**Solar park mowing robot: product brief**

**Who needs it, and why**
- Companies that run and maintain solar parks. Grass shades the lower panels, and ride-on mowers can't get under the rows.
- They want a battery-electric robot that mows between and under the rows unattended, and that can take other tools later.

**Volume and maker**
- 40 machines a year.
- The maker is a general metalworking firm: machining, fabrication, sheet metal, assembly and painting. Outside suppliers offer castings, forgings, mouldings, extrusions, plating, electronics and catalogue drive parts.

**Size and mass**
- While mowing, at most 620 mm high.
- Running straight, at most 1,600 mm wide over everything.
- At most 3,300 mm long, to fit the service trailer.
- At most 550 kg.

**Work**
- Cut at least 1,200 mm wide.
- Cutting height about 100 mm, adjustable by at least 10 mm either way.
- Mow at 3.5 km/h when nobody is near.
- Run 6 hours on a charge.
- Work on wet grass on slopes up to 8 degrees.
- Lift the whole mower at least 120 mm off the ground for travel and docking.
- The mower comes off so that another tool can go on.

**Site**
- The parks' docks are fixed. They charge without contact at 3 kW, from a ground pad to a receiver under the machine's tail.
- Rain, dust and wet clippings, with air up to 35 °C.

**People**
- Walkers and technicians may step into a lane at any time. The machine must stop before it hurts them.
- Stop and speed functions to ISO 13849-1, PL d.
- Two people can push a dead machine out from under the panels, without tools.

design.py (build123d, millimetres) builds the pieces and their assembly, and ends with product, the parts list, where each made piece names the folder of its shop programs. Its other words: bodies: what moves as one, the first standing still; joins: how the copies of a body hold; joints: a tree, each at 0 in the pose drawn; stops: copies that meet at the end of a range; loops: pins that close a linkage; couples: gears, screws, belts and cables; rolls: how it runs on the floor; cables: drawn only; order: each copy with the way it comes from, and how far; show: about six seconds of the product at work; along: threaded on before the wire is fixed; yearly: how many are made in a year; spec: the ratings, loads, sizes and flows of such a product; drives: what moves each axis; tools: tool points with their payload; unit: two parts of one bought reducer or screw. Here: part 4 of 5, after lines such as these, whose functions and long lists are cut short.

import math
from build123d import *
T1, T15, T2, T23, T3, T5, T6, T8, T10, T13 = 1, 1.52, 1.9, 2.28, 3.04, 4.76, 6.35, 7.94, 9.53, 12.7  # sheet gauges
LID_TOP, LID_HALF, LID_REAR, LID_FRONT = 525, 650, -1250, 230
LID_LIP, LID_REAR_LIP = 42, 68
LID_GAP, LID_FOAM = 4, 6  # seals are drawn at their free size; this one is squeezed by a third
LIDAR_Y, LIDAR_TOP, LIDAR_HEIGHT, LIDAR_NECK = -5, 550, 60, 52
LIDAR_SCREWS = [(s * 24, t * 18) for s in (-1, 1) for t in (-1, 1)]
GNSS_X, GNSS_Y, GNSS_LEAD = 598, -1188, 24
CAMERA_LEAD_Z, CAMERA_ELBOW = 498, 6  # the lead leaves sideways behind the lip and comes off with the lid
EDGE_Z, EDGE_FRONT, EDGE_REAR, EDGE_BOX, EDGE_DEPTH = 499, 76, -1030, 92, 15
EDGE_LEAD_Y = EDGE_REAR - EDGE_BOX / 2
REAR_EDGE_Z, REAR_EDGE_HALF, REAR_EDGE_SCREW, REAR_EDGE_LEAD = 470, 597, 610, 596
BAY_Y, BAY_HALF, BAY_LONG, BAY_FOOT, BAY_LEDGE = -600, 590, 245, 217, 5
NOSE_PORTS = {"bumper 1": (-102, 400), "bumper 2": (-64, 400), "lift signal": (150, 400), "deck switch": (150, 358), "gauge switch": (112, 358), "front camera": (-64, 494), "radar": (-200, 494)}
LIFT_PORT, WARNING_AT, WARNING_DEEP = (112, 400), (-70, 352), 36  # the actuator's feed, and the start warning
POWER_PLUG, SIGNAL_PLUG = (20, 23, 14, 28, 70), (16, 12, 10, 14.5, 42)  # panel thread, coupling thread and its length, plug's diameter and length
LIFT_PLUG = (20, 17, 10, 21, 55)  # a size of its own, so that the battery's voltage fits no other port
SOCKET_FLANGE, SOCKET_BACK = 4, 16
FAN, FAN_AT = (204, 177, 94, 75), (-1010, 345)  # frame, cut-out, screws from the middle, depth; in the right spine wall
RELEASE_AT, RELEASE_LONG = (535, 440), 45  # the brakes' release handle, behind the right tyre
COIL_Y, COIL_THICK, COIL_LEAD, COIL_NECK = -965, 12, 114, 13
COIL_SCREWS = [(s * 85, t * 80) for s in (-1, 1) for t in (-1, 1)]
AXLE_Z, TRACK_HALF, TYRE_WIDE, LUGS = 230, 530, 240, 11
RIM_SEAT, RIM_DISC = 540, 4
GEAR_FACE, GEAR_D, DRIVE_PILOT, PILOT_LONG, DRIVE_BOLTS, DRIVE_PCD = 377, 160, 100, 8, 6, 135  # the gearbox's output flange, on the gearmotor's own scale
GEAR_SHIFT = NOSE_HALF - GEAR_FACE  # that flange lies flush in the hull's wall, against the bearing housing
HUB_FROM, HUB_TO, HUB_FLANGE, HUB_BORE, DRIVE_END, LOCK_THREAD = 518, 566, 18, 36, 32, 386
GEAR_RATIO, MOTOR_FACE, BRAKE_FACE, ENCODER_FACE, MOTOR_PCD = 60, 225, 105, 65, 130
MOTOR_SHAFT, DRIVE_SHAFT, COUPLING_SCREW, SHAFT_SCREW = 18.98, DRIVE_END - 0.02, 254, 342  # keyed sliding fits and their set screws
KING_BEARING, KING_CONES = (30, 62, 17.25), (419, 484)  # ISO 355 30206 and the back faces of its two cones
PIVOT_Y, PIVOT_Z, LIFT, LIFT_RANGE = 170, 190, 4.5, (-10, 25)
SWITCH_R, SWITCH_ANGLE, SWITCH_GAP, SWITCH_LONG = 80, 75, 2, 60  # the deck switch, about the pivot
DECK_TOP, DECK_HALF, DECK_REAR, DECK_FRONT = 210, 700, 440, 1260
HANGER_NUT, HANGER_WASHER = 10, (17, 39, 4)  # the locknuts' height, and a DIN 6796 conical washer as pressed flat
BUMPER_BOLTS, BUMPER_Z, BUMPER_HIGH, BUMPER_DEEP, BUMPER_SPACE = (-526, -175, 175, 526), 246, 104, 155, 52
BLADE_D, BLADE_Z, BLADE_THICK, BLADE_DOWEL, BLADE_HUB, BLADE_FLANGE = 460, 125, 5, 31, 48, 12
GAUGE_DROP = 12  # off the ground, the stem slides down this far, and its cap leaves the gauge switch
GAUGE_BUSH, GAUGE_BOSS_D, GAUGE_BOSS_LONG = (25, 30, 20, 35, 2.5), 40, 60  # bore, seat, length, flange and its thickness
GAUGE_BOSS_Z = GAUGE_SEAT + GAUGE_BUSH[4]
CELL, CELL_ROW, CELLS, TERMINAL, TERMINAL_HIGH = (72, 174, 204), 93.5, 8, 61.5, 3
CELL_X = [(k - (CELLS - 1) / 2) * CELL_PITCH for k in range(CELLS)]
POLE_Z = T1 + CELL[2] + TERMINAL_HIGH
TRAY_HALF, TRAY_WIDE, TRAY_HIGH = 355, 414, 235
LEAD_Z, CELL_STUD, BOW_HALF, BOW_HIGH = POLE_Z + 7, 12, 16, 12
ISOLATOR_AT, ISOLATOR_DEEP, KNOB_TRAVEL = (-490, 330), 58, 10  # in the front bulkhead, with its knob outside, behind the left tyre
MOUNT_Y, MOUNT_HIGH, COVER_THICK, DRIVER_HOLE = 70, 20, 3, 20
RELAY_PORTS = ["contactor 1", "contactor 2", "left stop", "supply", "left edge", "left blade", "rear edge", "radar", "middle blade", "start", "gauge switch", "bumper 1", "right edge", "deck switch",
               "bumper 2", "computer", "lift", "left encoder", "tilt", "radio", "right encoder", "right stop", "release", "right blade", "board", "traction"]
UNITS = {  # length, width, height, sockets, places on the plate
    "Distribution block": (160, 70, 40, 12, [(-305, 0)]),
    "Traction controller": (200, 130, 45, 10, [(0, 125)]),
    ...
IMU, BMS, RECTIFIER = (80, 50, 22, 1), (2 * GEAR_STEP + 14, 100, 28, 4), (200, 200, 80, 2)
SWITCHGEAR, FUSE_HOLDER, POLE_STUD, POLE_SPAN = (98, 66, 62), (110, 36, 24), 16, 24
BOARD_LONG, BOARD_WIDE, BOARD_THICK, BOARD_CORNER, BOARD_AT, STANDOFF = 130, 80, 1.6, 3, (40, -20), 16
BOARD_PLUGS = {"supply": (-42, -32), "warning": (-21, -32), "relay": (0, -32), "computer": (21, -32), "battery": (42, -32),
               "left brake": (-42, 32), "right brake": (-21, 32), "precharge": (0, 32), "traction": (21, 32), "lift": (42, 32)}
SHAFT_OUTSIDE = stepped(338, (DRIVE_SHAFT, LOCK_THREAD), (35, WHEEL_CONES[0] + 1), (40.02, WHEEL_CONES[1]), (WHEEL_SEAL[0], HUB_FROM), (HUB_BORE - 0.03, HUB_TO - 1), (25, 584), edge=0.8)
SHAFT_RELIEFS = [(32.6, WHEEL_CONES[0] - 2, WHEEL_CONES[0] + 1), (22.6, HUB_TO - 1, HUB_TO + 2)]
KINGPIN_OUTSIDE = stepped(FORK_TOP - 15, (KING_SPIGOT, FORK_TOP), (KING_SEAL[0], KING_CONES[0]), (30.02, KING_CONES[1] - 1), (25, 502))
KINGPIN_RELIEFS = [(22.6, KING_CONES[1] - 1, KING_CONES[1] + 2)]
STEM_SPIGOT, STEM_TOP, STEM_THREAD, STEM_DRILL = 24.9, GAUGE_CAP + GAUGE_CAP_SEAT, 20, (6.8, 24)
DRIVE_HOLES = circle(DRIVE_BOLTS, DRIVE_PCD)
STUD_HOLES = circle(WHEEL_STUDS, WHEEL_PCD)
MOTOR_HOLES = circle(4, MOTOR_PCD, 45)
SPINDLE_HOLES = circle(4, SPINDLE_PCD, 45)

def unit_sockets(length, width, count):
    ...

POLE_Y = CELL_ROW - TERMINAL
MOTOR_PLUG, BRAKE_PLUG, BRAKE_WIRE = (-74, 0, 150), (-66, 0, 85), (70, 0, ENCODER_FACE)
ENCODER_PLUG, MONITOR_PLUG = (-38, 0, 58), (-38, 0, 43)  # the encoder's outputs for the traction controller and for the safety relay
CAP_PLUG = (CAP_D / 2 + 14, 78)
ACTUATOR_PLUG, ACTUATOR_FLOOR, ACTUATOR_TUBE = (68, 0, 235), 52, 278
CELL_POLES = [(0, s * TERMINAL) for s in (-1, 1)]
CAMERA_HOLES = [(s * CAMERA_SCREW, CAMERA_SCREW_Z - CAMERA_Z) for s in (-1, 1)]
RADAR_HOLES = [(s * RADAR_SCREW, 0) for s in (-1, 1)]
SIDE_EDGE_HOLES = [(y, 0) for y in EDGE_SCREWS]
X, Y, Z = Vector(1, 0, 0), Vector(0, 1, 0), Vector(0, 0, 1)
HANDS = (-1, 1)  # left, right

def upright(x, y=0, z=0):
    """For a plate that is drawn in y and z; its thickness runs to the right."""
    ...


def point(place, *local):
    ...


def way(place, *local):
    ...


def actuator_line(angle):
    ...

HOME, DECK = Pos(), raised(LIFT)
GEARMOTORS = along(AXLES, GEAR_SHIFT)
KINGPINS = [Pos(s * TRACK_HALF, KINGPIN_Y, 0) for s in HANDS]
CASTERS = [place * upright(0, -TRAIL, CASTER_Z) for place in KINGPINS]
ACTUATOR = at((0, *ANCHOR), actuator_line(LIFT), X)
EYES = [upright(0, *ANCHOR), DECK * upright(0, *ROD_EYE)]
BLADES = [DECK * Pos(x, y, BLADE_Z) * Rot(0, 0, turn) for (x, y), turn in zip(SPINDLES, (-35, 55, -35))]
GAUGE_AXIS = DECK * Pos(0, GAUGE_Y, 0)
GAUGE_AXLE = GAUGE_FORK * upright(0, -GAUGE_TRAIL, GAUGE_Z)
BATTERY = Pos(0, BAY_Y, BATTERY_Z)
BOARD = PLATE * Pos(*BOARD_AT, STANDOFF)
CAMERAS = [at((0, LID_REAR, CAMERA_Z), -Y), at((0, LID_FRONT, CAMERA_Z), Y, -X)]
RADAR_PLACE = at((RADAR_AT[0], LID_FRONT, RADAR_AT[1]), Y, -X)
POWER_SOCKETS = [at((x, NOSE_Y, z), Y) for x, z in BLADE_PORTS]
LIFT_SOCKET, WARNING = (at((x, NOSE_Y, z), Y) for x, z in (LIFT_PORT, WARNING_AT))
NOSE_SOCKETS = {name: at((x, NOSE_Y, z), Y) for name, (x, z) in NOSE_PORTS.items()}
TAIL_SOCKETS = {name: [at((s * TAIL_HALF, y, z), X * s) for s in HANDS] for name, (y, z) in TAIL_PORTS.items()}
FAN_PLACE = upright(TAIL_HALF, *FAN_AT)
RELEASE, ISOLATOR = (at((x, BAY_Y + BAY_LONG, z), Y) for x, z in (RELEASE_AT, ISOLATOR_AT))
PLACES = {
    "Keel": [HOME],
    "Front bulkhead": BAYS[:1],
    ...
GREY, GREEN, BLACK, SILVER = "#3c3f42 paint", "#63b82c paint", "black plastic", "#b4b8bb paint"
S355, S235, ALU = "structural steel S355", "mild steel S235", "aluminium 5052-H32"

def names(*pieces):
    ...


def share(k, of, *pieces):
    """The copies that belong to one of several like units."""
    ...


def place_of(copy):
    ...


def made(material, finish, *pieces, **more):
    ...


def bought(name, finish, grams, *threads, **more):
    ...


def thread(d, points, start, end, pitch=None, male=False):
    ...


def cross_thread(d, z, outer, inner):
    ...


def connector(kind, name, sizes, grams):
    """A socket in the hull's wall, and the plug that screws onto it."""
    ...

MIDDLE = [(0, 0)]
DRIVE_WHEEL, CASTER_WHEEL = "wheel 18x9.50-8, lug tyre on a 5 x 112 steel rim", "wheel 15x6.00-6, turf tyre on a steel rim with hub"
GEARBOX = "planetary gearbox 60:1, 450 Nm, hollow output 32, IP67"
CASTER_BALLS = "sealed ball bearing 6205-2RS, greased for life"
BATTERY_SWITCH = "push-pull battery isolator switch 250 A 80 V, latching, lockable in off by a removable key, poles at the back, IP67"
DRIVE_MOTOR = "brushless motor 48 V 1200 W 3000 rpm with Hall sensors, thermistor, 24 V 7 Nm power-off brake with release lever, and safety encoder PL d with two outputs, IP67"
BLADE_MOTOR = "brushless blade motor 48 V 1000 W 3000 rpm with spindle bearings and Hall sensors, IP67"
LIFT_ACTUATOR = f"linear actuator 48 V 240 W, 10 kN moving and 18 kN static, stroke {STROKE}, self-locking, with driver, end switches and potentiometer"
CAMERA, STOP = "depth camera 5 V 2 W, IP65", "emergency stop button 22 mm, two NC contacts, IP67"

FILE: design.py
# Screws and studs in tapped holes get medium threadlocker, and the bearing housings' flanges liquid gasket; neither is drawn or listed as a join
STANDARD = {
    "ISO4017 M8x20": ["Axle bolt", "Rib bolt", "Blanking bolt", "Spindle bolt"], "ISO4017 M8x25": ["Kingpin bolt", "Cap bolt"], "ISO4017 M8x80": ["Bumper bolt"],
    "ISO4017 M10x16": ["Wing bolt"], "ISO4017 M12x35": ["Blade bolt"], "ISO4017 M12x110": ["Gauge bolt"], "ISO4017 M16x140": ["Hanger rod"], "ISO4017 M16x100": ["Front hanger rod"],
    "ISO4762 M3x6": ["Lidar screw", "Board screw"], "ISO4762 M4x8": ["Sensor screw", "Switchgear screw"], "ISO4762 M4x10": ["Unit screw"],
    "ISO4762 M6x14": ["Keeper screw"], "ISO4762 M8x16": ["Battery screw", "Tube bolt"], "ISO4762 M8x20": ["Motor screw"], "ISO4762 M10x25": ["Drive screw"], "ISO4762 M12x35": ["Housing screw"],
    "ISO7380 M3x8": ["Camera screw"], "ISO7380 M4x8": ["Side edge screw", "Radar screw"], "ISO7380 M4x16": ["Isolator screw"], "ISO7380 M5x16": ["Rear edge screw", "Filter screw"], "ISO7380 M6x25": ["Coil screw"], "ISO7380 M8x20": ["Skirt screw"],
    "ISO10511 M4": ["Isolator nut"], "ISO7040 M5": ["Rear edge nut", "Filter nut"], "ISO7040 M6": ["Bracket nut", "Plate nut"], "ISO7040 M8": ["Tie nut", "Skirt nut", "Frame nut"], "ISO7040 M12": ["Gauge nut", "Wheel nut"],
    "ISO4026 M6x10": ["Coupling screw", "Shaft screw"], "ISO4035 M12x1": ["Switch nut", "Gauge switch nut"], "ISO4035 M16x1.5": ["Socket nut"],
    "ISO4035 M20x1.5": ["Power socket nut", "Release nut", "Panel nut"],
    "ROD M8x630": ["Tie rod"], "ROD M12x40": ["Wheel stud"], "STUD M6x25": ["Lid stud"], "STUD M6x16": ["Bracket stud"],
    "STANDOFF M3x16": ["Standoff"], "ISO2338 8x16": ["Blade dowel"], "DIN6799 9": ["Pin clip"],
}
PIECES = {
    **made(S355, GREY, "Keel", "Front bulkhead", "Rear bulkhead", "Side plate", "Spine wall", "Fan wall", "Nose wall", "Drive plate", "Drive gusset", "Top frame", "Rear wing", "Side wing",
           "Wing lug", "Caster shelf", "Battery rail", "Pivot lug", "Anchor rib", "Rear beam", "Front beam", "Sensor pad", "Handle", "Fork doubler"),
    **made(S235, GREY, "Left fork half", "Right fork half", "Front skirt", "Left rear skirt", "Right rear skirt", "End plate"),
    **made(S235, "zinc steel", "Deck shell", "Motor seat", "Baffle", "Rear baffle", "Deck rib"),
    **made(S355, "zinc steel", "Gauge crown", "Gauge leg"),
    **made(S355, GREEN, "Lift arm", "Pivot boss", "Lift lug", "Gauge boss"),
    **made(S235, GREEN, "Cross beam", "Hanger beam", "Hanger lug", "Switch bracket", "Rear tube", "Front rib", "Left outrigger", "Right outrigger"),
    **made("alloy steel 42CrMo4", "steel", "Kingpin", threads=thread(25, MIDDLE, KINGPIN_RELIEFS[0][2], KINGPIN_OUTSIDE[-1][1], 1.5, True)),
    **made(ALU, GREEN, "Lid", "Lid cover"),
    **made(ALU, GREY, "Hatch"),
    **made(ALU, "aluminium", "Lidar bracket", "Battery tray", "Electronics plate", "Bumper plate"),
    **made("ABS V0", "grey plastic", "Battery cover"),
    **made("aluminium 6061-T6", "aluminium", "Bumper spacer"),
    **made("steel C45", GREY, "Bearing housing", "Kingpin housing", "Axle flange"),
    **made("steel C45", "zinc steel", "Caster axle", "Blade hub", "Gauge cap"),
    **made("alloy steel 42CrMo4", "zinc steel", "Wheel hub", threads=thread(12, STUD_HOLES, RIM_SEAT, RIM_SEAT - HUB_FLANGE)),
    **made("alloy steel 42CrMo4", "zinc steel", "Wheel shaft",
           threads=thread(35, MIDDLE, LOCK_THREAD, SHAFT_RELIEFS[0][1], 1.5, True) + thread(25, MIDDLE, SHAFT_RELIEFS[1][2], SHAFT_OUTSIDE[-1][1], 1.5, True)),
    **made("alloy steel 42CrMo4", "zinc steel", "Actuator pin"),
    **made("alloy steel 42CrMo4", "zinc steel", "Gauge stem", threads=thread(8, MIDDLE, STEM_TOP, STEM_TOP - STEM_THREAD)),
    **made("stainless steel 304", "stainless steel", "Pivot pin", "Gauge sleeve"),
    **made("foam", "black foam", "Hatch gasket", "Lid gasket", "Separator"),
    **made("PET", "white plastic", "Base sheet"),
    **made("copper", "copper", "Busbar"),
    **made("FR4", "green", "IO board"),
    **{piece: {"bought": name, "finish": GREEN if name.startswith("STUD") else "zinc steel"} for name, pieces in STANDARD.items() for piece in pieces},
    "Drive tyre": bought(DRIVE_WHEEL, "#262626 rubber", 6500),
    "Drive rim": bought(DRIVE_WHEEL, SILVER, 3400),
    "Caster tyre": bought(CASTER_WHEEL, "#262626 rubber", 2600),
    "Caster rim": bought(CASTER_WHEEL, "#74787b paint", 1700),
    "Gauge wheel": bought("deck wheel 200 x 72, puncture-proof foam tyre on a plastic rim, 150 kg, bushed bore 20", BLACK, 1100),
    "Gearbox": bought(GEARBOX, "#2a4d7a paint", 7500, thread(12, DRIVE_HOLES, GEAR_FACE, GEAR_FACE - 24), thread(8, MOTOR_HOLES, MOTOR_FACE, MOTOR_FACE + 14)),
    "Gearbox output": bought(GEARBOX, "steel", 2600, cross_thread(6, SHAFT_SCREW, 30, DRIVE_END / 2)),
    "Gearbox input": bought(GEARBOX, "steel", 450, cross_thread(6, COUPLING_SCREW, 20, 9.5)),
    "Gearbox plug": bought("sealing plug 10, NBR", "black rubber", 1, material="rubber NBR"),
    "Drive motor": bought(DRIVE_MOTOR, "black paint", 4200),
    "Drive rotor": bought(DRIVE_MOTOR, "steel", 1800),
    "Drive brake": bought(DRIVE_MOTOR, "zinc steel", 1400),
    "Drive encoder": bought(DRIVE_MOTOR, BLACK, 120),
    "Blade motor": bought(BLADE_MOTOR, "#1b1b1b paint", 3400, thread(8, SPINDLE_HOLES, 0, 15)),
    "Blade rotor": bought(BLADE_MOTOR, "steel", 1900, thread(12, MIDDLE, BLADE_Z + 2 - DECK_TOP, BLADE_Z + 30 - DECK_TOP)),
    "Blade": bought("mower blade 460 x 70 x 5, hardened boron steel, balanced", "black paint", 1350),
    "Blade washer": bought("blade washer 13.5 x 44 x 4, DIN 440", "zinc steel", 43),
    "Actuator": bought(LIFT_ACTUATOR, "#55585b paint", 5400),
    "Actuator rod": bought(LIFT_ACTUATOR, "stainless steel", 1200),
    "Wheel cone": bought("tapered roller bearing 32008", "steel", 180),
    "Wheel cup": bought("tapered roller bearing 32008", "steel", 90),
    "Kingpin cone": bought("tapered roller bearing 30206", "steel", 150),
    "Kingpin cup": bought("tapered roller bearing 30206", "steel", 80),
    "Caster inner ring": bought(CASTER_BALLS, "steel", 50),
    "Caster outer ring": bought(CASTER_BALLS, "steel", 80),
    "Wheel seal": bought("cassette shaft seal 50 x 68 x 8, NBR", "black rubber", 30, material="rubber NBR"),
    "Kingpin seal": bought("lip shaft seal 40 x 62 x 7, NBR", "black rubber", 22, material="rubber NBR"),
    "Kingpin cap": bought("sealing end cap 62 x 7, NBR on steel", "black rubber", 25),
    "Shaft locknut": bought("slotted locknut with nylon insert GUK M35x1.5", "zinc steel", 75, thread(35, MIDDLE, 0, 12.3, 1.5)),
    **{piece: bought("slotted locknut with nylon insert GUK M25x1.5", "zinc steel", 40, thread(25, MIDDLE, 0, 10.5, 1.5)) for piece in ("Kingpin locknut", "Hub nut")},
    "Shaft washer": bought("hardened washer 35.5 x 52 x 3", "steel", 27),
    **{piece: bought("hardened washer 25.5 x 44 x 4", "zinc steel", 32) for piece in ("Kingpin washer", "Hub washer")},
    "Wheel key": bought("parallel key DIN 6885 A 10x8x40, 42CrMo4", "steel", 24),
    "Blade key": bought("parallel key DIN 6885 A 8x7x32", "steel", 13),
    "Pivot bush": bought("flanged bush 20 x 24 x 20, flange 28 x 2, sintered bronze", "bronze", 19, material="sintered bronze"),
    "Gauge bush": bought("flanged bush 25 x 30 x 20, flange 35 x 2.5, sintered bronze", "bronze", 34, material="sintered bronze"),
    "Hanger nut": bought("low all-metal locknut M16, prevailing torque, 10 high", "zinc steel", 23, thread(16, MIDDLE, 0, HANGER_NUT)),
    "Hanger washer": bought("conical spring washer DIN 6796 16, zinc flake", "zinc steel", 30),
    "Star knob": bought("star knob 32 with M6 x 16 stud", BLACK, 14, thread(6, MIDDLE, 0, -16, male=True)),
    "Lid spacer": bought("round threaded spacer M6, 16 x 4, aluminium", "aluminium", 2, thread(6, MIDDLE, 0, LID_GAP)),
    "Lid nut": bought("flange nut with nylon insert DIN 6926 M6", "zinc steel", 4, thread(6, MIDDLE, 0, 9.1)),
    "Pole nut": bought("nut M6 with captive conical spring washer 14, stainless", "stainless steel", 4, thread(6, MIDDLE, 0, 7)),
    **connector("Power", "M23, three 35 A poles and five signal poles", POWER_PLUG, 90),
    **connector("Lift", "M17, three 14 A poles", LIFT_PLUG, 50),
    **connector("Signal", "M12", SIGNAL_PLUG, 20),
    **connector("Coax", "coaxial 50 ohm", SIGNAL_PLUG, 20),
    "Filter fan": bought("filter fan 24 V 10 W, 105 m3/h, with thermostat, cut-out 177, IP55", BLACK, 750),
    "Outlet filter": bought("outlet filter, cut-out 125, IP55", BLACK, 150),
    "Release handle": bought("turn-to-lock pull handle M20 for two Bowden cables, with NC contact", "#c0281e plastic", 180, thread(20, MIDDLE, 0, -24, 1.5, True)),
    **{piece: bought("fail-safe inductive switch M12x1, 24 V 1 W, range 4, IP67", "nickel", 30, thread(12, MIDDLE, 0.5, SWITCH_LONG - 8, 1, True)) for piece in ("Deck switch", "Gauge switch")},
    "Warning lamp": bought("flashing warning lamp with 95 dB sounder 24 V 3 W, M22, IP65", "#f09a00 plastic", 60, thread(22, MIDDLE, 0, -16, 1.5, True)),
    "Radar": bought("safety radar sensor 24 V 4 W, PL d, two outputs, range 6 m, IP67", BLACK, 180, thread(4, RADAR_HOLES, 0, 8)),
    "Front trim": bought("edge trim for a 2.3 wall, 1250 long", "black rubber", 55, material="rubber EPDM"),
    "Rear trim": bought("edge trim for a 2.3 wall, 850 long", "black rubber", 38, material="rubber EPDM"),
    "Coil grommet": bought("sealing grommet 20 x 13 for a 3 wall", "black rubber", 2, material="rubber EPDM"),
    "Gap pad": bought("thermal gap pad 200 x 200 x 1.5, silicone", "grey rubber", 130, material="silicone"),
    "Clinch nut": bought("self-clinching blind nut M6", "zinc steel", 7, thread(6, MIDDLE, -1.4, 8)),
    "Tie sleeve": bought("insulating tube 12 x 8.4, soft PVC, cut to the stack's length", "grey plastic", 46, material="PVC"),
    "Wing grommet": bought("open U grommet 20 x 16, an edge clip for a 4.8 wall", "black rubber", 3, material="rubber EPDM"),
    **{piece: bought("grommet 20 x 13 for a 4.8 wall", "black rubber", 2, material="rubber EPDM") for piece in ("Battery grommet", "Bumper grommet")},
    "Lidar seal": bought("seal ring 53 x 64 x 4.5, closed-cell EPDM foam", "black foam", 1, material="foam"),
    "Rubber mount": bought("anti-vibration mount 30 x 20, two M6 studs", "black rubber", 35, thread(6, MIDDLE, 0, -10, male=True), thread(6, MIDDLE, MOUNT_HIGH, MOUNT_HIGH + 16, male=True)),
    "Cell": bought("LiFePO4 cell 3.2 V 314 Ah, prismatic, with welded M6 studs", "#2f6fc0 plastic", 5600, thread(6, CELL_POLES, POLE_Z - T1, POLE_Z - T1 + CELL_STUD, male=True)),
    "Cable lug": bought("tubular cable lug 50 mm2 M6", "tin", 20),
    "Battery manager": bought("battery management system 16S with 250 A protection switch, thermistors and CAN", "aluminium", 600),
    "Fuse holder": bought("fuse 250 A 80 V in its holder", BLACK, 150),
    "Isolator": bought(BATTERY_SWITCH, BLACK, 360),
    "Isolator knob": bought(BATTERY_SWITCH, "#c0281e plastic", 40),
    "Isolator key": bought(BATTERY_SWITCH, "nickel", 8),
    "Contactor": bought("contactor 250 A 80 V, coil 24 V 8 W", BLACK, 550),
    "Distribution block": bought("fused distribution block 250 A 80 V with precharge relay", BLACK, 600),
    "Traction controller": bought("dual brushless motor controller 60 V 2 x 80 A, CAN, two-channel safe stop input", "aluminium", 1400),
    "Blade controller": bought("brushless motor controller 60 V 50 A, CAN, brakes its motor when its safe stop input or its supply drops", "aluminium", 450),
    "Converter 24 V": bought("isolated DC converter 48 to 24 V 6 A", "aluminium", 600),
    "Converter 12 V": bought("isolated DC converter 48 to 12 V 10 A", "aluminium", 500),
    "Safety relay": bought("programmable two-channel safety relay 24 V 8 W, with monitored reset, 8k2 evaluators for contact edges and a safe speed monitor for two encoders", "#e8c000 plastic", 700),
    "Tilt switch": bought("two-channel safety tilt switch 24 V 1 W, switching at 10 and 30 degrees", "#e8c000 plastic", 100),
    "Computer": bought("fanless computer 12 V 30 W", "black paint", 1400),
    "Satellite receiver": bought("RTK receiver for two antennas 12 V 2 W", "#2a4d7a paint", 160),
    "Modem": bought("4G modem 12 V 5 W", "aluminium", 200),
    "Radio receiver": bought("radio control receiver with stop channel 24 V 2 W", "#e07a1a plastic", 160),
    "Inertial sensor": bought("inertial sensor 12 V 1 W", "#e07a1a paint", 80),
    "Charging coil": bought("inductive charging receiver coil 3 kW, potted", BLACK, 1900),
    "Charging rectifier": bought("inductive charging rectifier 56 V 50 A", "aluminium", 2800, thread(6, COIL_SCREWS, 0, 18)),
    "Lidar": bought("360 degree lidar 12 V 7 W, IP67", "#1f6f80 plastic", 265, thread(3, LIDAR_SCREWS, 0, 6)),
    "Camera": bought(CAMERA, "#c9cbcc paint", 70, thread(3, CAMERA_HOLES, 0, 6)),
    "Camera window": bought(CAMERA, BLACK, 4),
    "Satellite antenna": bought("self-adhesive RTK antenna 72", "#3a3a3e plastic", 110),
    "Mobile antenna": bought("combined 4G and 868 MHz antenna 70, two leads, M20 stud", "#4d5a3c plastic", 70, thread(20, MIDDLE, 0, -16, 1.5, True)),
    "Start button": bought("flat piezo start button 24 V, prolonged pulse, M20, IP68", BLACK, 40, thread(20, MIDDLE, 0, -30, 1.5, True)),
    "Vent": bought("membrane vent M20, IP67", BLACK, 30, thread(20, MIDDLE, 0, -16, 1.5, True)),
    "Stop button": bought(STOP, "#e0301e plastic", 70, thread(22, MIDDLE, 0, -16, 1.5, True)),
    "Stop disc": bought("emergency stop legend disc 70", "#f2c200 plastic", 6),
    **{piece: bought("ring nut M22x1.5", BLACK, 4, thread(22, MIDDLE, 0, 6, 1.5)) for piece in ("Stop nut", "Warning nut")},
    "Side edge": bought("safety contact edge 24 x 15, 1100 long, on its rail", "#4a4a4c plastic", 520, thread(4, SIDE_EDGE_HOLES, 0, 7)),
    "Rear edge": bought("safety contact edge 18 x 12, 1200 long, on its rail", "#3a3a3c plastic", 380),
    "Bumper": bought("safety bumper 1400 x 155 x 104, two channels", "#f5c000 plastic", 4200, thread(8, [(x, 0) for x in BUMPER_BOLTS], 0, -25)),
}

SIDE_NAMES, BLADE_NAMES = ("left", "right"), ("left", "middle", "right")
BODIES = {"hull": []}
for k, side in enumerate(SIDE_NAMES):
    BODIES[f"{side} wheel"] = share(k, 2, "Wheel shaft", "Wheel cone", "Shaft washer", "Shaft locknut", "Wheel key", "Wheel hub", "Hub washer", "Hub nut", "Wheel stud", "Wheel nut", "Drive rim", "Drive tyre", "Gearbox output", "Shaft screw")
    BODIES[f"{side} rotor"] = share(k, 2, "Drive rotor", "Gearbox input", "Coupling screw")
    BODIES[f"{side} fork"] = share(k, 2, "Left fork half", "Right fork half", "Fork doubler", "Kingpin", "Kingpin cone", "Kingpin washer", "Kingpin locknut", "Caster axle", "Axle flange", "Axle bolt", "Caster inner ring")
    BODIES[f"{side} caster"] = share(k, 2, "Caster rim", "Caster tyre", "Caster outer ring")
for k, side in enumerate(BLADE_NAMES):
    BODIES[f"{side} blade"] = share(k, 3, "Blade rotor", "Blade key", "Blade hub", "Blade dowel", "Blade", "Blade washer", "Blade bolt")
BODIES["deck"] = names("Lift arm", "Pivot boss", "Pivot bush", "Cross beam", "Hanger beam", "Lift lug", "Rear tube", "Front rib", "Left outrigger", "Right outrigger", "Deck shell", "Motor seat", "Baffle",
                       "Rear baffle", "Deck rib", "Blanking bolt", "Front hanger rod", "Hanger lug", "Hanger washer", "Gauge boss", "Gauge bush", "Switch bracket", "Gauge switch", "Gauge switch nut",
                       "Front skirt", "Left rear skirt", "Right rear skirt", "Skirt screw", "Skirt nut", "Rib bolt", "Tube bolt", "Frame nut",
                       "Hanger rod", "Hanger nut", "Bumper plate", "Bumper spacer", "Bumper bolt", "Bumper grommet", "Bumper", "Blade motor", "Spindle bolt")
BODIES["gauge fork"] = names("Gauge stem", "Gauge cap", "Cap bolt", "Gauge crown", "Gauge leg", "Gauge sleeve", "Gauge bolt", "Gauge nut")
BODIES["gauge wheel"] = ["Gauge wheel-1"]
BODIES["actuator"] = ["Actuator-1"]
BODIES["isolator knob"] = names("Isolator knob", "Isolator key")
BODIES["rod"] = ["Actuator rod-1", "Actuator pin-2", "Pin clip-2"]
BODIES["hull"] = [name for name in names(*PLACES) if not any(name in body for body in BODIES.values())]


def joined(how, piece, *hosts):
    """Joins each copy of the piece to its own copy of each host, or to all that fall to it."""
    return [[a, b, how] for host in hosts for count in [min(len(PLACES[piece]), len(PLACES[host]))] for k in range(count) for a in share(k, count, piece) for b in share(k, count, host)]


JOINS = [
    # MAG welds; those of the hull's shell run tight all along
    *joined("weld", "Front bulkhead", "Keel"), *joined("weld", "Rear bulkhead", "Keel"), *joined("weld", "Side plate", "Keel", "Front bulkhead", "Rear bulkhead"),
    *joined("weld", "Spine wall", "Keel", "Rear bulkhead"), *joined("weld", "Fan wall", "Keel", "Rear bulkhead"),
    *joined("weld", "Nose wall", "Keel", "Front bulkhead"), *joined("weld", "Drive plate", "Keel", "Nose wall"),
    *joined("weld", "Drive gusset", "Keel", "Drive plate"), *joined("weld", "Top frame", "Keel", "Front bulkhead", "Rear bulkhead", "Side plate", "Spine wall", "Fan wall", "Nose wall"),

    *joined("weld", "Rear beam", "Spine wall", "Fan wall", "Rear wing", "Caster shelf"), *joined("weld", "Caster shelf", "Rear wing", "Side wing"), *joined("weld", "Side wing", "Rear wing"),
    *joined("weld", "Rear wing", "Keel"), *joined("weld", "Wing lug", "Rear bulkhead"), *joined("weld", "Battery rail", "Keel"), *joined("weld", "Pivot lug", "Keel"),
    *joined("weld", "Front beam", "Keel", "Nose wall"), *joined("weld", "Sensor pad", "Keel"), *joined("weld", "Anchor rib", "Keel", "Top frame"), *joined("weld", "Handle", "Side plate"),
    *joined("weld", "Left fork half", "Right fork half"), *joined("weld", "Kingpin", "Left fork half", "Right fork half", "Fork doubler"), *joined("weld", "Fork doubler", "Left fork half", "Right fork half"),
    *joined("weld", "Lift arm", "Pivot boss", "Cross beam", "Hanger beam"), ["Left outrigger-1", "Lift arm-1", "weld"], ["Right outrigger-1", "Lift arm-2", "weld"],
    *joined("weld", "Lift lug", "Cross beam"), *joined("weld", "Deck shell", "Motor seat", "Baffle", "Rear baffle", "Deck rib"), *joined("weld", "Deck rib", "Motor seat", "Baffle", "Rear baffle"),
    *joined("weld", "Hanger beam", "Gauge boss", "Switch bracket", "Hanger lug"), *joined("weld", "Hanger lug", "Lift arm"), *joined("weld", "Gauge crown", "Gauge stem", "Gauge leg"),
    # self-clinching
    *joined("press", "Clinch nut", "Side plate"), *joined("press", "Lid", "Lid stud", "Bracket stud"), *joined("press", "Standoff", "Electronics plate"),
    # grommets and trim grip their wall between two rubber lips
    *joined("press", "Keel", "Coil grommet"), *joined("clamp", "Wing grommet", "Side wing"), *joined("press", "Battery grommet", "End plate"),
    *joined("press", "Bumper grommet", "Bumper plate"), *joined("press", "Front trim", "Front bulkhead"), *joined("press", "Rear trim", "Rear bulkhead"),
    # bearings, seals, bushes, keys and dowels
    *joined("press", "Bearing housing", "Wheel cup", "Wheel seal"), *joined("press", "Wheel shaft", "Wheel cone", "Wheel key"),
    *joined("press", "Kingpin housing", "Kingpin cup", "Kingpin seal", "Kingpin cap"), *[[pin, cone, "press"] for pin, cone in zip(names("Kingpin"), names("Kingpin cone")[::2])],
    *joined("press", "Caster inner ring", "Caster axle"), *joined("press", "Caster outer ring", "Caster rim"), *joined("press", "Pivot bush", "Pivot boss"), *joined("press", "Gauge bush", "Gauge boss"),
    *joined("press", "Gearbox plug", "Gearbox"), *joined("press", "Blade dowel", "Blade hub"), *joined("press", "Blade key", "Blade rotor"),
    # self-adhesive
    *joined("glue", "Lid gasket", "Top frame"), *joined("glue", "Hatch gasket", "Side plate"), *joined("glue", "Satellite antenna", "Lid"), *joined("glue", "Base sheet", "Battery tray"),
    *joined("glue", "Lid cover", "Lid"),
]


def hinge(name, parent, body, place, **more):
    return {"name": name, "type": "hinge", "on": parent, "moves": body, "at": place.position, "axis": way(place, 0, 0, 1), **more}


SWINGS = [math.degrees(math.atan2(line.Z, line.Y)) for line in map(actuator_line, (*LIFT_RANGE, LIFT))]
STROKES = [actuator_line(angle).length - actuator_line(LIFT).length for angle in LIFT_RANGE[::-1]]
JOINTS = [
    *[joint for k, (s, side) in enumerate(zip(HANDS, SIDE_NAMES)) for joint in (
        hinge(f"{side} wheel", "hull", f"{side} wheel", upright(s * TRACK_HALF, 0, AXLE_Z)),
        hinge(f"{side} rotor", "hull", f"{side} rotor", upright(s * (MOTOR_FACE + GEAR_SHIFT), 0, AXLE_Z)),
        hinge(f"{side} swivel", "hull", f"{side} fork", KINGPINS[k] * Pos(0, 0, sum(KING_CONES) / 2)),
        hinge(f"{side} caster", f"{side} fork", f"{side} caster", CASTERS[k]))],
    hinge("lift", "hull", "deck", upright(0, PIVOT_Y, PIVOT_Z), range=[angle - LIFT for angle in LIFT_RANGE]),
    hinge("actuator swing", "hull", "actuator", EYES[0], range=[angle - SWINGS[2] for angle in SWINGS[:2]]),
    {"name": "stroke", "type": "slide", "on": "actuator", "moves": "rod", "at": point(ACTUATOR, 0, 0, ACTUATOR_TUBE - 20), "axis": way(ACTUATOR, 0, 0, 1), "range": STROKES},
    {"name": "isolator", "type": "slide", "on": "hull", "moves": "isolator knob", "at": ISOLATOR.position, "axis": Y, "range": [-KNOB_TRAVEL, 0]},
    *[hinge(f"{side} blade", "deck", f"{side} blade", place) for side, place in zip(BLADE_NAMES, PLACES["Blade rotor"])],
    {**hinge("gauge", "deck", "gauge fork", GAUGE_AXIS * Pos(0, 0, GAUGE_BOSS_Z + GAUGE_BOSS_LONG / 2)), "type": "turn-slide", "range": [0, GAUGE_DROP], "holds_by": "load"},
    hinge("gauge wheel", "gauge fork", "gauge wheel", GAUGE_AXLE),
]


def put(copies, towards, travel=120):
    return {"put": [copies] if isinstance(copies, str) else copies, "from": Vector(towards), "travel": travel}


def fit(copies, travel=60, back=False):
    """Puts each copy on along its own z; those that come the same way share a step."""
    ways = {}
    for copy in copies:
        ways.setdefault(tuple(round(v, 5) * (-1 if back else 1) + 0 for v in way(place_of(copy), 0, 0, 1)), []).append(copy)
    return [put(group, towards, travel) for towards, group in ways.items()]


def reach_in(copies, *path):
    return {"put": copies, "path": list(path)}


def each(copies, towards, travel=120):
    return [put(copy, towards, travel) for copy in copies]


def sideways(piece, travel=120):
    return [put(share(k, 2, piece), X * s, travel) for k, s in enumerate(HANDS)]


def group(name, *steps):
    return {"group": name, "steps": list(steps)}


def drive_steps(k):
    side, out = SIDE_NAMES[k], X * HANDS[k]
    own = lambda *pieces: share(k, 2, *pieces)
    cones, cups, keys, plugs = own("Wheel cone"), own("Wheel cup"), own("Wheel key"), own("Gearbox plug")
    return [
        group(f"{side} gearmotor", {"put": own("Gearbox", "Gearbox output", "Gearbox input")}, put(own("Drive motor", "Drive rotor", "Drive brake", "Drive encoder"), -out), *fit(own("Motor screw")),
              *fit(own("Coupling screw"), 80), *fit(plugs[:1])),
        group(f"{side} shaft", {"put": own("Wheel shaft")}, put(own("Wheel seal"), -out, 220), put(cones[1], -out, 220), put(keys[1], Y, 30)),
        group(f"{side} hub carrier", {"put": own("Bearing housing")}, put(cups[0], -out), put(cups[1], out), put(f"@{side} shaft", out, 260), put(cones[0], -out),
              put(own("Shaft washer"), -out), put(own("Shaft locknut"), -out), put(keys[0], Y, 30)),
        group(f"{side} drive", {"put": [f"@{side} hub carrier"]}, put(f"@{side} gearmotor", -out), *fit(own("Housing screw"), 200), *fit(own("Shaft screw"), 100), *fit(plugs[1:])),
        put(f"@{side} drive", out, 650), *fit(own("Drive screw"), 260),
        put(own("Wheel hub"), out), put(own("Hub washer"), out), put(own("Hub nut"), out), put(own("Wheel stud"), out),
        put(own("Drive rim", "Drive tyre"), out, 300), put(own("Wheel nut"), out, 130),
    ]


def caster_steps(k):
    side = SIDE_NAMES[k]
    own = lambda *pieces: share(k, 2, *pieces)
    cones, cups, inner, outer, flanges = (own(piece) for piece in ("Kingpin cone", "Kingpin cup", "Caster inner ring", "Caster outer ring", "Axle flange"))
    return [
        group(f"{side} swivel housing", {"put": own("Kingpin housing")}, put(cups[0], -Z), put(cups[1], Z)),
        group(f"{side} caster wheel", {"put": own("Caster rim", "Caster tyre")}, put([inner[0], outer[0]], X), put(own("Caster axle"), -X, 220), put([inner[1], outer[1]], -X), put(flanges[0], X), put(flanges[1], -X)),
        group(f"{side} fork", {"put": own("Left fork half")}, put(own("Right fork half"), X), put(own("Fork doubler"), -Z, 260), put(own("Kingpin"), Z), put(own("Kingpin seal"), Z), put(cones[0], Z)),
        put(f"@{side} swivel housing", -Z, 450), *fit(own("Kingpin bolt"), 350), put(f"@{side} fork", -Z, 450), put(cones[1], Z), put(own("Kingpin washer"), Z),
        put(own("Kingpin locknut"), Z), put(own("Kingpin cap"), Z),
        put(f"@{side} caster wheel", -Y, 420), *fit(own("Axle bolt"), 40),
    ]


UP, AHEAD = way(DECK, 0, 0, 1), way(DECK, 0, 1, 0)
NOSE_PLUGS = names("Signal plug")[:len(NOSE_PORTS)]
LIP_PLUGS = [name for name, (_, z) in zip(NOSE_PLUGS, NOSE_PORTS.values()) if z > LID_TOP - LID_LIP]  # these go in under the lid's front lip
ORDER = [
    {"put": ["Keel-1"]}, put(names("Battery rail", "Sensor pad"), Z, 480), put("Front bulkhead-1", Z, 480), put("Rear bulkhead-1", Z, 480),
    *sideways("Side plate"), put("Spine wall-1", -X, 500), put("Fan wall-1", X, 500), *sideways("Nose wall", 250), put(names("Drive plate"), Z, 480), put(names("Drive gusset"), Z, 480),
    put("Front beam-1", Z), put("Rear beam-1", X, 1000), put(names("Rear wing"), -Y), put(names("Caster shelf"), -Z, 400), put(names("Wing lug"), -Z, 400), *sideways("Side wing"), *fit(names("Wing bolt")),
    put(names("Pivot lug", "Anchor rib"), Y), *fit(names("Handle")), put("Top frame-1", Z),
    *[reach_in(share(k, 2, "Clinch nut"), X * -60 * s, Z * 480) for k, s in enumerate(HANDS)], *[reach_in([copy], X * 15 * s, X * 60 * s + Z * 30) for copy, s in zip(names("Stop disc"), HANDS)], *fit(names("Stop button")), *fit(names("Stop nut")),
    *fit(names("Power socket", "Lift socket", "Signal socket", "Coax socket", "Warning lamp", "Release handle", "Coil grommet")), put(names("Wing grommet"), Z, 40),
    reach_in(names("Power socket nut", "Warning nut") + names("Socket nut")[:len(NOSE_PORTS)], Y * -80, Z * 200), *fit(names("Socket nut")[len(NOSE_PORTS):] + names("Release nut"), 50),
    *fit(names("Isolator", "Isolator knob", "Isolator key")), *fit(names("Isolator screw")), reach_in(names("Isolator nut"), Y * -100, Z * 250),
    put("Front trim-1", -Y, 30), put("Rear trim-1", Y, 30),
    put("Gap pad-1", Z, 480), put("Charging rectifier-1", Z, 480), put("Charging coil-1", -Z, 40), *fit(names("Coil screw"), 40), put("Inertial sensor-1", Z, 480), *fit(names("Sensor screw")),
    *fit(names("Filter fan", "Outlet filter"), 90), *fit(names("Filter screw"), 30), *fit(names("Filter nut")[:4], 100), reach_in(names("Filter nut")[4:], Y * -80, Z * 400),
    *drive_steps(0), *drive_steps(1), *caster_steps(0), *caster_steps(1),
    group("battery", {"put": ["Battery tray-1"]}, put("Base sheet-1", Z, 260), put("End plate-1", -X), put("Separator-1", X, 700),
          *[step for k in range(CELLS) for step in (put(share(k, CELLS, "Cell"), X, 700), put(f"Separator-{k + 2}", X, 700))],
          put(names("Tie sleeve"), X, 700), put("End plate-2", X), put(names("Tie rod"), X, 700), *fit(names("Tie nut")), put(names("Busbar", "Cable lug"), Z), *fit(names("Pole nut")),
          *fit(names("Battery grommet", "Fuse holder", "Contactor", "Battery manager")), *fit(names("Switchgear screw")), put("Battery cover-1", Z), *fit(names("Rubber mount"))),
    put("@battery", Z, 480), *fit(names("Battery screw"), 300),
    group("electronics", {"put": ["Electronics plate-1"]}, put(names("Standoff"), -Z), *fit(names(*UNITS)), *fit(names("Unit screw")), put("IO board-1", Z), *fit(names("Board screw"))),
    put("@electronics", Z, 200), *fit(names("Plate nut"), 160),
    group("hanger beam", {"put": ["Hanger beam-1"]}, put("Gauge boss-1", UP), put("Switch bracket-1", UP), put(names("Hanger lug"), -AHEAD)),
    group("tool frame", {"put": ["Cross beam-1"]}, *sideways("Lift arm", 400), *fit(names("Pivot boss")), put("@hanger beam", UP), put(names("Lift lug"), UP),
          put("Left outrigger-1", -X), put("Right outrigger-1", X), *fit(names("Pivot bush", "Gauge bush"))),
    group("gauge wheel", {"put": ["Gauge wheel-1"]}, put("Gauge sleeve-1", X)),
    group("gauge caster", {"put": ["Gauge crown-1"]}, put("Gauge stem-1", UP), put(names("Gauge leg"), -UP), put("@gauge wheel", -UP, 200), *fit(names("Gauge bolt"), 120), *fit(names("Gauge nut"), 30)),
    group("deck", {"put": ["Deck shell-1"]}, put(names("Motor seat", "Baffle", "Rear baffle"), -UP, 160), put(names("Deck rib"), -UP, 160),
          *sideways("Front skirt"), put("Left rear skirt-1", -X), put("Right rear skirt-1", X), *fit(names("Skirt screw")), *fit(names("Skirt nut"), 20),
          put(names("Rear tube", "Front rib"), UP), *fit(names("Rib bolt", "Blanking bolt", "Tube bolt")), *fit(names("Frame nut"), 160),
          *fit(names("Bumper bolt"), 90), put(names("Bumper spacer"), AHEAD), put("Bumper plate-1", AHEAD), *fit(names("Bumper grommet"), 30), put("Bumper-1", AHEAD),
          put(names("Hanger washer")[::2], -UP, 160), *fit(names("Hanger rod", "Front hanger rod"), 300), *[put(names("Hanger nut")[n::3], UP, 160) for n in range(2)],
          put("@tool frame", UP, 200), put(names("Hanger washer")[1::2], UP), put(names("Hanger nut")[2::3], UP),
          put(names("Blade motor", "Blade rotor"), UP, 250), *fit(names("Spindle bolt")), *[put(f"Blade key-{k + 1}", way(place, 1, 0, 0), 30) for k, place in enumerate(BLADES)],
          *[group(f"{side} blade hub", {"put": share(k, 3, "Blade hub")}, put(share(k, 3, "Blade dowel"), -UP)) for k, side in enumerate(BLADE_NAMES)],
          *each([f"@{side} blade hub" for side in BLADE_NAMES], -UP), put(names("Blade"), -UP), put(names("Blade washer"), -UP), *fit(names("Blade bolt")),
          put("@gauge caster", -UP, 260), put("Gauge cap-1", UP, 60), *fit(names("Cap bolt")), put("Gauge switch nut-1", UP, 60), *fit(names("Gauge switch")), put("Gauge switch nut-2", X, 40)),
    put("@deck", Y, 300), *fit(names("Pivot pin"), 80), *fit(names("Keeper screw"), 30), put("Switch nut-1", Y, 200), *fit(names("Deck switch")), put("Switch nut-2", -X, 40),
    put(["Actuator-1", "Actuator rod-1"], (0, 0.6, 0.8), 200), *[reach_in([copy], X * -64, towards * 200) for copy, towards in zip(names("Actuator pin"), (Vector(0, 1, 0.1), Z))], put(names("Pin clip"), -Y, 12),
    put("Lid gasket-1", Z),
    group("lid", {"put": ["Lid-1"]}, put(names("Lid stud", "Bracket stud"), Z), put(names("Lid spacer"), -Z), put("Lid cover-1", Z),
          *fit(names("Mobile antenna", "Start button", "Vent", "Satellite antenna")), *fit(names("Panel nut")),
          put("Lidar seal-1", -Z), put("Lidar-1", -Z), put("Lidar bracket-1", -Z), *fit(names("Lidar screw", "Bracket nut")),
          *fit(names("Camera", "Camera window", "Radar", "Side edge", "Rear edge")), *fit(names("Camera screw", "Radar screw", "Side edge screw", "Rear edge screw"), 30), *fit(names("Rear edge nut"), 30)),
    put("@lid", Z, 150), reach_in(names("Lid nut")[:4], Z * -45, Y * 200), *[reach_in(names("Lid nut")[4 + k:10:2], Z * -45, X * 300 * s) for k, s in enumerate(HANDS)], *fit(names("Lid nut")[10:], 480),
    reach_in(LIP_PLUGS, Y * 30, Z * -45, Y * 115, Z * 220), reach_in(names("Power plug", "Lift plug") + [name for name in NOSE_PLUGS if name not in LIP_PLUGS], Y * 145, Z * 220),
    *fit(names("Signal plug", "Coax plug")[len(NOSE_PLUGS):], 30), *fit(names("Hatch gasket")), *fit(names("Hatch")), *fit(names("Star knob")),
]


def port(place, *local, towards=(0, 0, 1)):
    return point(place, *local), way(place, *towards)


def socket(piece, number, copy=0):
    length, width, height, count = {**UNITS, "Inertial sensor": IMU, "Battery manager": BMS, "Charging rectifier": RECTIFIER}[piece][:4]
    return port(PLACES[piece][copy], *unit_sockets(length, width, count)[number], height + 8)


def relay(name):
    return socket("Safety relay", RELAY_PORTS.index(name))


def pole(piece, end, copy=0):
    if piece == "Isolator":
        return port(ISOLATOR, end * POLE_SPAN, 0, -ISOLATOR_DEEP - POLE_STUD, towards=BACK)
    return port(PLACES[piece][copy], end * POLE_SPAN, 0, (FUSE_HOLDER if piece == "Fuse holder" else SWITCHGEAR)[2] + POLE_STUD)


def plug(name):
    return port(BOARD, *BOARD_PLUGS[name], BOARD_THICK + 7)


def inside(place, shift=0, deep=SOCKET_BACK):
    """The back of a socket in the hull's wall."""
    return port(place, shift, 0, -deep, towards=BACK)


def outside(place, sizes=SIGNAL_PLUG):
    """The tail of the plug on it."""
    return port(place, 0, 0, SOCKET_FLANGE + sizes[-1])


def ahead(d, where, heading):
    """The nearest corner that a cable can turn after leaving a port."""
    return where + heading * (3.4 * d + 2)


def lead(d, finish, start, end, *via, lane=480, ends="hull"):
    """A cable between two ports, bent at 3.3 diameters round each corner; a corner is a point on the hull, or (body, point). From an upright socket it rises to its lane."""
    def stub(where, heading):
        return where + heading * (lane - where.Z) if heading.Z > 0.999 else ahead(d, where, heading)

    middle = [(v[0], Vector(v[1])) if isinstance(v[0], str) else ("hull", Vector(v)) for v in via]
    path = [("hull", start[0]), ("hull", stub(*start)), *middle, (ends, stub(*end)), (ends, end[0])]
    turns = lambda a, b, c: math.radians((b[1] - a[1]).get_angle(c[1] - b[1]))
    path = [path[0], *(b for a, b, c in zip(path, path[1:], path[2:]) if 0.02 < turns(a, b, c) < 3.1), path[-1]]
    through = [["hull", *start]]
    for a, (body, corner), c in zip(path, path[1:], path[2:]):
        before, after = (corner - a[1]).normalized(), (c[1] - corner).normalized()
        tangent = 3.3 * d * math.tan(turns(a, (body, corner), c) / 2)
        through += [[body, corner - before * tangent, before], [body, corner + after * tangent, after]]
    return {"d": d, "finish": finish, "through": through + [[ends, end[0], -end[1]]]}


def on_deck(x, y, z):
    return "deck", point(DECK, x, y, z)


def to_nose(d, finish, start, place, lane, shift=0, deep=SOCKET_BACK):
    """Through the front bulkhead to a socket in the front wall."""
    end = inside(place, shift, deep)
    x, _, z = end[0]
    window = [(x, BAY_Y + BAY_LONG - 35, lane)] * (abs(x - start[0].X) > 20)
    return lead(d, finish, start, end, *window, (x, -250, lane), (x, -40, z), lane=lane)


def slack(place):
    """The loop that hangs between a plug and the deck."""
    return place.position.X, 330, 265


def to_tail(d, finish, start, place, x):
    """Through the rear bulkhead to a socket in a spine wall."""
    _, y, z = place.position
    return lead(d, finish, start, inside(place), (x, BAY_Y - BAY_LONG + 45, z), (x, y, z), lane=z)


def through_wing(s, shift):
    """From a plug on a spine wall out through the side wing's grommet."""
    return [(s * x, EDGE_LEAD_Y + shift, EDGE_Z) for x in (520, 610)]


def elbow(sensor, s):
    """The lead of a camera or the radar leaves along the lip."""
    return port(sensor, s * 3.5, CAMERA_LEAD_Z - sensor.position.Z, -T3 - 3.4, towards=(s, 0, 0))


def from_bay(end, x, lane):
    """Round the end of the electronics plate and down to a port on the battery."""
    return [(x, end[0].Y, lane), (x, end[0].Y, end[0].Z)]


def to_motor(d, finish, start, axle, where, lane):
    end = port(axle, *where, towards=(-1, 0, 0))
    return lead(d, finish, start, end, (end[0].X, BAY_Y + BAY_LONG - 30, lane), (end[0].X, -240, lane), (end[0].X, -240, AXLE_Z), lane=lane)


def to_battery(d, finish, start, end, x, lane):
    return lead(d, finish, start, end, *from_bay(end, x, lane), lane=lane)


def bowden(s, axle):
    """From the release handle through the front bulkhead to a brake's lever."""
    start, end = port(RELEASE, s * 4, 0, -RELEASE_LONG, towards=BACK), port(axle, *BRAKE_WIRE, towards=BACK)
    (_, y, z), (x, front, _) = ahead(5, *start), ahead(5, *end)
    return lead(5, DARK, start, end, (218 + s * 4, y, z), (218 + s * 4, -300, z), (x, -30, 380), (x, front, 320))


RED, BLUE, ORANGE, DARK, PALE, YELLOW = "red rubber", "blue rubber", "orange rubber", "black rubber", "grey rubber", "yellow rubber"
BACK, MAIN = (0, 0, -1), 12
MINUS, PLUS = (port(lug, -32, 0, LEAD_Z - POLE_Z, towards=(-1, 0, 0)) for lug in PLACES["Cable lug"])
SENSE = port(BATTERY, CELL_X[-1] + 5, POLE_Y, LEAD_Z, towards=(1, 0, 0))
CAP_PORTS = [port(place * Rot(0, 0, -45), CAP_PLUG[0], 0, CAP_PLUG[1], towards=(1, 0, 0)) for place in PLACES["Blade motor"]]
BLADE_WAYS = [[on_deck(-200, 490, 330), on_deck(-215, 640, 318), on_deck(-255, 770, 405)], [on_deck(-150, 490, 330), on_deck(-150, 570, 325)], [on_deck(200, 490, 330), on_deck(215, 640, 318), on_deck(255, 770, 405)]]
BLOCK, TRACTION = "Distribution block", "Traction controller"
TRAY_END, TRAY_SIDE = -TRAY_HALF - 20, BAY_Y - TRAY_WIDE / 2 - 18
AERIALS = [port(PLACES["Mobile antenna"][0], s * 4, 0, -16, towards=BACK) for s in HANDS]
START = port(PLACES["Start button"][0], 0, 0, -30, towards=BACK)
MOBILE_LANE, START_LANE = ahead(3, *AERIALS[0]).Z, ahead(4, *START).Z
REAR_LEAD, FRONT_LEAD, RADAR_LEAD = elbow(CAMERAS[0], -1), elbow(CAMERAS[1], 1), elbow(RADAR_PLACE, 1)

# Rails
#   51.2 V (56 V charged), 250 A against a peak of 225, 50 mm2: plus runs from 16 cells > fuse > isolator > two contactors > distribution block; minus from the
#       block > the battery manager's protection switch > cells. Each outlet of the block has its fuse.
#       Behind the contactors: traction controller 2 x 55 A peak, 16 mm2; three blade controllers 35 A peak each, 6 mm2; actuator 5 A, on its 14 A plug.
#       Ahead of them, in 50 mm2: both converters, the precharge relay with its resistor, and the charging rectifier (50 A, 10 mm2).
#   24 V, 6 A, converter: safety relay with its switches, encoders, radar, radio receiver and contactor coils; IO board with both brakes (0.7 A each) and warning lamp; filter fan.
#   12 V, 10 A, converter: computer, and through it lidar, cameras, inertial sensor, satellite receiver and modem.
# Drivers and inputs
#   drive motors with Hall sensors and thermistors: traction controller. Each encoder has one lead to it and one to the safety relay.
#   brakes, precharge and the warning lamp with its sounder: outputs of the IO board, which warns for 3 s before wheels or blades start, and while reversing.
#   blade motors with Hall sensors: one blade controller each. Actuator: its own driver, on CAN. Fan: its own thermostat.
#   CAN: computer > IO board > battery manager, actuator, traction controller > blade controllers.
#   start button: 24 V to the safety relay's monitored reset, which takes only a press and a release. The relay then has the IO board precharge
#       the controllers, and closes the contactors. No processor outside the relay can reset it. The isolator's key locks the whole machine off.
# The safety relay has an input of its own, in two channels, for each of these
#   stop buttons, radio stop, the tilt switch's 30 degrees and the release handle's contact: it drops both contactors, which cuts all five motors and the
#       actuator, and the IO board's feed to the brakes, which close within 30 ms through their zener clamps.
#   bumper (two leads) and contact edges, each on an 8k2 evaluator: it stops wheels and blades by their safe stop inputs and closes the brakes, and leaves
#       the contactors in. At standstill it lets the robot creep away from the contact, blades off.
#   gauge switch, deck switch and the actuator's outer end switch: the blades run only with the caster on the ground, the deck under 6 degrees and the rod run out.
#       A nose lifted by 12 for 0.3 s stops them. At every lift both switches must open, or the blades stay off.
#   the tilt switch's 10 degrees: it stops, and creeps on only while the radio control's hold-to-run button is down. The braked tyres slide from 14 at the least.
#   radar: full speed only while it sees nobody in the lane within 4 m of the bumper. Lidar and cameras can, through the computer, only slow or stop the robot and its blades.
#   both encoders, on which it watches these limits and stops as for a contact; each stop is for 10 degrees downhill on grass, with 50 ms until the brakes bite:
#       4 km/h with the radar's field clear: 0.9 m, with the radar's own 0.1 s, in which a walker comes 2.2 m nearer.
#       1.0 km/h otherwise: at most 65 of the bumper's 100 of crush.
#       0.25 km/h in reverse and creeping: 7 of the rear edge's 12.
#       6 degrees a second in any turn, which is 0.4 km/h between the wheels: 8 of the side edge's 15 at its rear end; the deck's flank moves at 0.13 m/s and stops in 10.
# The fan blows from the tail over the electronics plate and past the drive motors to the front wall; 330 W warm its air by 10 K.
# Every lead to the deck, the actuator and the lid's rim unplugs outside the hull, and the lid's lift out of the side wings' slots; those from its middle have slack to lift it by 200.
# The battery manager's 17 sense wires and its thermistors are drawn as one lead, and cable ties and the plug shells inside the hull are left off
CABLES = [
    lead(MAIN, RED, pole("Fuse holder", -1), PLUS, (ahead(MAIN, *pole("Fuse holder", -1)).X, PLUS[0].Y, PLUS[0].Z)),
    lead(MAIN, RED, pole("Fuse holder", 1), pole("Isolator", -1), (ISOLATOR_AT[0] - POLE_SPAN, *tuple(pole("Fuse holder", 1)[0])[1:])),
    lead(MAIN, RED, pole("Isolator", 1), pole("Contactor", -1), (ISOLATOR_AT[0] + POLE_SPAN, *tuple(pole("Contactor", -1)[0])[1:])),
    lead(MAIN, RED, pole("Contactor", 1), pole("Contactor", 1, 1)),
    to_battery(MAIN, RED, socket(BLOCK, 1), pole("Contactor", -1, 1), -440, 465),
    lead(MAIN, DARK, MINUS, socket("Battery manager", 1), (TRAY_END, MINUS[0].Y, MINUS[0].Z), (TRAY_END, TRAY_SIDE, MINUS[0].Z), (ahead(MAIN, *socket("Battery manager", 1)).X, TRAY_SIDE, MINUS[0].Z)),
    to_battery(MAIN, DARK, socket(BLOCK, 0), socket("Battery manager", 0), 455, 462),
    to_battery(MAIN, RED, socket(BLOCK, 2), pole("Contactor", -1), -440, 485),
    lead(14, ORANGE, socket(BLOCK, 9), socket(TRACTION, 0), lane=497),
    *[lead(9, ORANGE, socket(BLOCK, n), socket("Blade controller", 0, k), lane=lane) for k, n, lane in ((0, 3, 452), (1, 5, 455), (2, 7, 468))],
    lead(7, RED, socket(BLOCK, 4), socket("Converter 24 V", 1), lane=448),
    lead(7, RED, socket(BLOCK, 6), socket("Converter 12 V", 1), lane=448),
    lead(12, ORANGE, socket(BLOCK, 8), socket("Charging rectifier", 1), (-50, BAY_Y - BAY_LONG + 45, 475), lane=475),
    lead(12, ORANGE, port(PLACES["Charging coil"][0], COIL_LEAD, 0, 14), socket("Charging rectifier", 0), lane=215),
    lead(6, PALE, socket("Battery manager", 3), SENSE, (ahead(6, *socket("Battery manager", 3)).X, SENSE[0].Y, SENSE[0].Z)),
    to_battery(5, BLUE, plug("battery"), socket("Battery manager", 2), 430, 445),
    *[to_battery(4, YELLOW, relay(f"contactor {k + 1}"), port(place, 0, 22, SWITCHGEAR[2]), -412, 490 + 5 * k) for k, place in enumerate(PLACES["Contactor"])],
    lead(5, RED, socket("Converter 24 V", 0), relay("supply"), lane=456),
    lead(5, RED, socket("Converter 24 V", 2), plug("supply"), lane=462),
    lead(4, RED, socket("Converter 24 V", 3), port(FAN_PLACE, 0, 0, -FAN[3], towards=BACK), (20, BAY_Y - BAY_LONG + 30, 440), (20, FAN_AT[0], 440), (20, *FAN_AT), lane=440),
    lead(6, RED, socket("Converter 12 V", 0), socket("Computer", 0), lane=456),
    lead(5, YELLOW, relay("board"), plug("relay"), lane=444),
    lead(4, YELLOW, relay("radio"), socket("Radio receiver", 0), lane=503),
    lead(4, YELLOW, relay("tilt"), socket("Tilt switch", 0), lane=458),
    lead(5, YELLOW, relay("traction"), socket(TRACTION, 8), lane=470),
    lead(4, YELLOW, relay("computer"), socket("Computer", 9), lane=478),
    lead(4, YELLOW, relay("release"), port(RELEASE, 0, 6, -RELEASE_LONG, towards=BACK), (440, BAY_Y + 70, 494), (RELEASE_AT[0], BAY_Y + 120, RELEASE_AT[1] - 6), lane=494),
    *[lead(4, YELLOW, relay(f"{BLADE_NAMES[k]} blade"), socket("Blade controller", 4, k), lane=472 + 5 * k) for k in range(3)],
    lead(4, BLUE, socket("Radio receiver", 1), socket("Computer", 7), lane=450),
    lead(4, PALE, plug("precharge"), port(PLACES[BLOCK][0], 55, 0, UNITS[BLOCK][2]), lane=440),
    lead(5, BLUE, plug("computer"), socket("Computer", 1), lane=450),
    lead(5, BLUE, plug("traction"), socket(TRACTION, 4), lane=445),
    lead(5, BLUE, socket(TRACTION, 2), socket("Blade controller", 2, 1), lane=445),
    lead(5, BLUE, socket("Blade controller", 1, 1), socket("Blade controller", 2, 0), lane=438),
    lead(5, BLUE, socket(TRACTION, 6), socket("Blade controller", 2, 2), lane=445),
    lead(5, PALE, socket("Satellite receiver", 2), socket("Computer", 2), lane=464),
    lead(5, PALE, socket("Modem", 0), socket("Computer", 4), lane=471),
    lead(3, DARK, socket("Modem", 1), AERIALS[0], (150, -640, MOBILE_LANE), lane=MOBILE_LANE),
    lead(3, DARK, socket("Radio receiver", 2), AERIALS[1], (240, -700, MOBILE_LANE), lane=MOBILE_LANE),
    lead(4, YELLOW, relay("start"), START, (-125, -780, START_LANE), lane=START_LANE),
    *[to_battery(6, YELLOW, relay(f"{SIDE_NAMES[k]} stop"), port(place, 0, 0, -45, towards=BACK), s * 515, 484) for k, (s, place) in enumerate(zip(HANDS, PLACES["Stop button"]))],
    *[to_motor(14, ORANGE, socket(TRACTION, n), axle, MOTOR_PLUG, 478) for n, axle in zip((1, 9), GEARMOTORS)],
    *[to_motor(6, PALE, socket(TRACTION, n), axle, ENCODER_PLUG, 450) for n, axle in zip((3, 7), GEARMOTORS)],
    *[to_motor(6, YELLOW, relay(f"{side} encoder"), axle, MONITOR_PLUG, 466) for side, axle in zip(SIDE_NAMES, GEARMOTORS)],
    *[to_motor(5, DARK, plug(f"{side} brake"), axle, BRAKE_PLUG, 460) for side, axle in zip(SIDE_NAMES, GEARMOTORS)],
    *[bowden(s, axle) for s, axle in zip(HANDS, GEARMOTORS)],
    lead(5, PALE, socket("Computer", 3), socket("Inertial sensor", 0), (20, BAY_Y + BAY_LONG - 30, 488), lane=488),
    lead(6, PALE, socket("Computer", 5), (Vector(0, LIDAR_Y - 32, 503), -Y), (0, BAY_Y + BAY_LONG - 30, 480), (-150, -250, 480), (0, -180, 480), (0, -110, 503), lane=480),
    # to the sockets in the hull's walls
    *[to_nose(11, DARK, socket("Blade controller", 5, k), place, 462) for k, place in enumerate(POWER_SOCKETS)],
    *[to_nose(5, YELLOW, relay(f"bumper {k + 1}"), NOSE_SOCKETS[f"bumper {k + 1}"], 486) for k in range(2)],
    to_nose(7, ORANGE, socket(BLOCK, 11), LIFT_SOCKET, 490),
    to_nose(4, PALE, plug("warning"), WARNING, 440, deep=WARNING_DEEP),
    to_nose(5, BLUE, plug("lift"), NOSE_SOCKETS["lift signal"], 455, -3),
    to_nose(4, YELLOW, relay("lift"), NOSE_SOCKETS["lift signal"], 491, 3),
    *[to_nose(4, YELLOW, relay(name), NOSE_SOCKETS[name], lane) for name, lane in (("deck switch", 445), ("gauge switch", 450), ("radar", 493))],
    to_nose(4, PALE, socket("Computer", 8), NOSE_SOCKETS["front camera"], 493),
    *[to_tail(3, DARK, socket("Satellite receiver", k), TAIL_SOCKETS["antenna"][k], s * 90) for k, s in enumerate(HANDS)],
    *[to_tail(4, YELLOW, relay(f"{SIDE_NAMES[k]} edge"), TAIL_SOCKETS["side"][k], s * 110) for k, s in enumerate(HANDS)],
    to_tail(4, PALE, socket("Computer", 6), TAIL_SOCKETS["rear"][0], -100),
    to_tail(4, YELLOW, relay("rear edge"), TAIL_SOCKETS["rear"][1], 100),
    # from their plugs to the lid's rim
    *[lead(3, DARK, outside(place), (Vector(x, GNSS_Y, LID_TOP), -Z), (x, -1110, 506), (x, GNSS_Y, 506)) for s, place in zip(HANDS, TAIL_SOCKETS["antenna"]) for x in [s * (GNSS_X - GNSS_LEAD)]],
    *[lead(4, YELLOW, outside(place), (Vector(s * LID_HALF, EDGE_LEAD_Y, EDGE_Z), X * -s), through_wing(s, 0)[0]) for s, place in zip(HANDS, TAIL_SOCKETS["side"])],
    lead(4, PALE, outside(TAIL_SOCKETS["rear"][0]), REAR_LEAD, *through_wing(-1, -4.5), (-610, REAR_LEAD[0].Y, CAMERA_LEAD_Z)),
    lead(4, YELLOW, outside(TAIL_SOCKETS["rear"][1]), (Vector(REAR_EDGE_LEAD, LID_REAR, REAR_EDGE_Z), Y), *through_wing(1, -4.5), (REAR_EDGE_LEAD, -1200, REAR_EDGE_Z)),
    lead(4, PALE, outside(NOSE_SOCKETS["front camera"]), FRONT_LEAD, (NOSE_PORTS["front camera"][0], FRONT_LEAD[0].Y, CAMERA_LEAD_Z)),
    lead(4, YELLOW, outside(NOSE_SOCKETS["radar"]), RADAR_LEAD, (NOSE_PORTS["radar"][0], RADAR_LEAD[0].Y, CAMERA_LEAD_Z)),
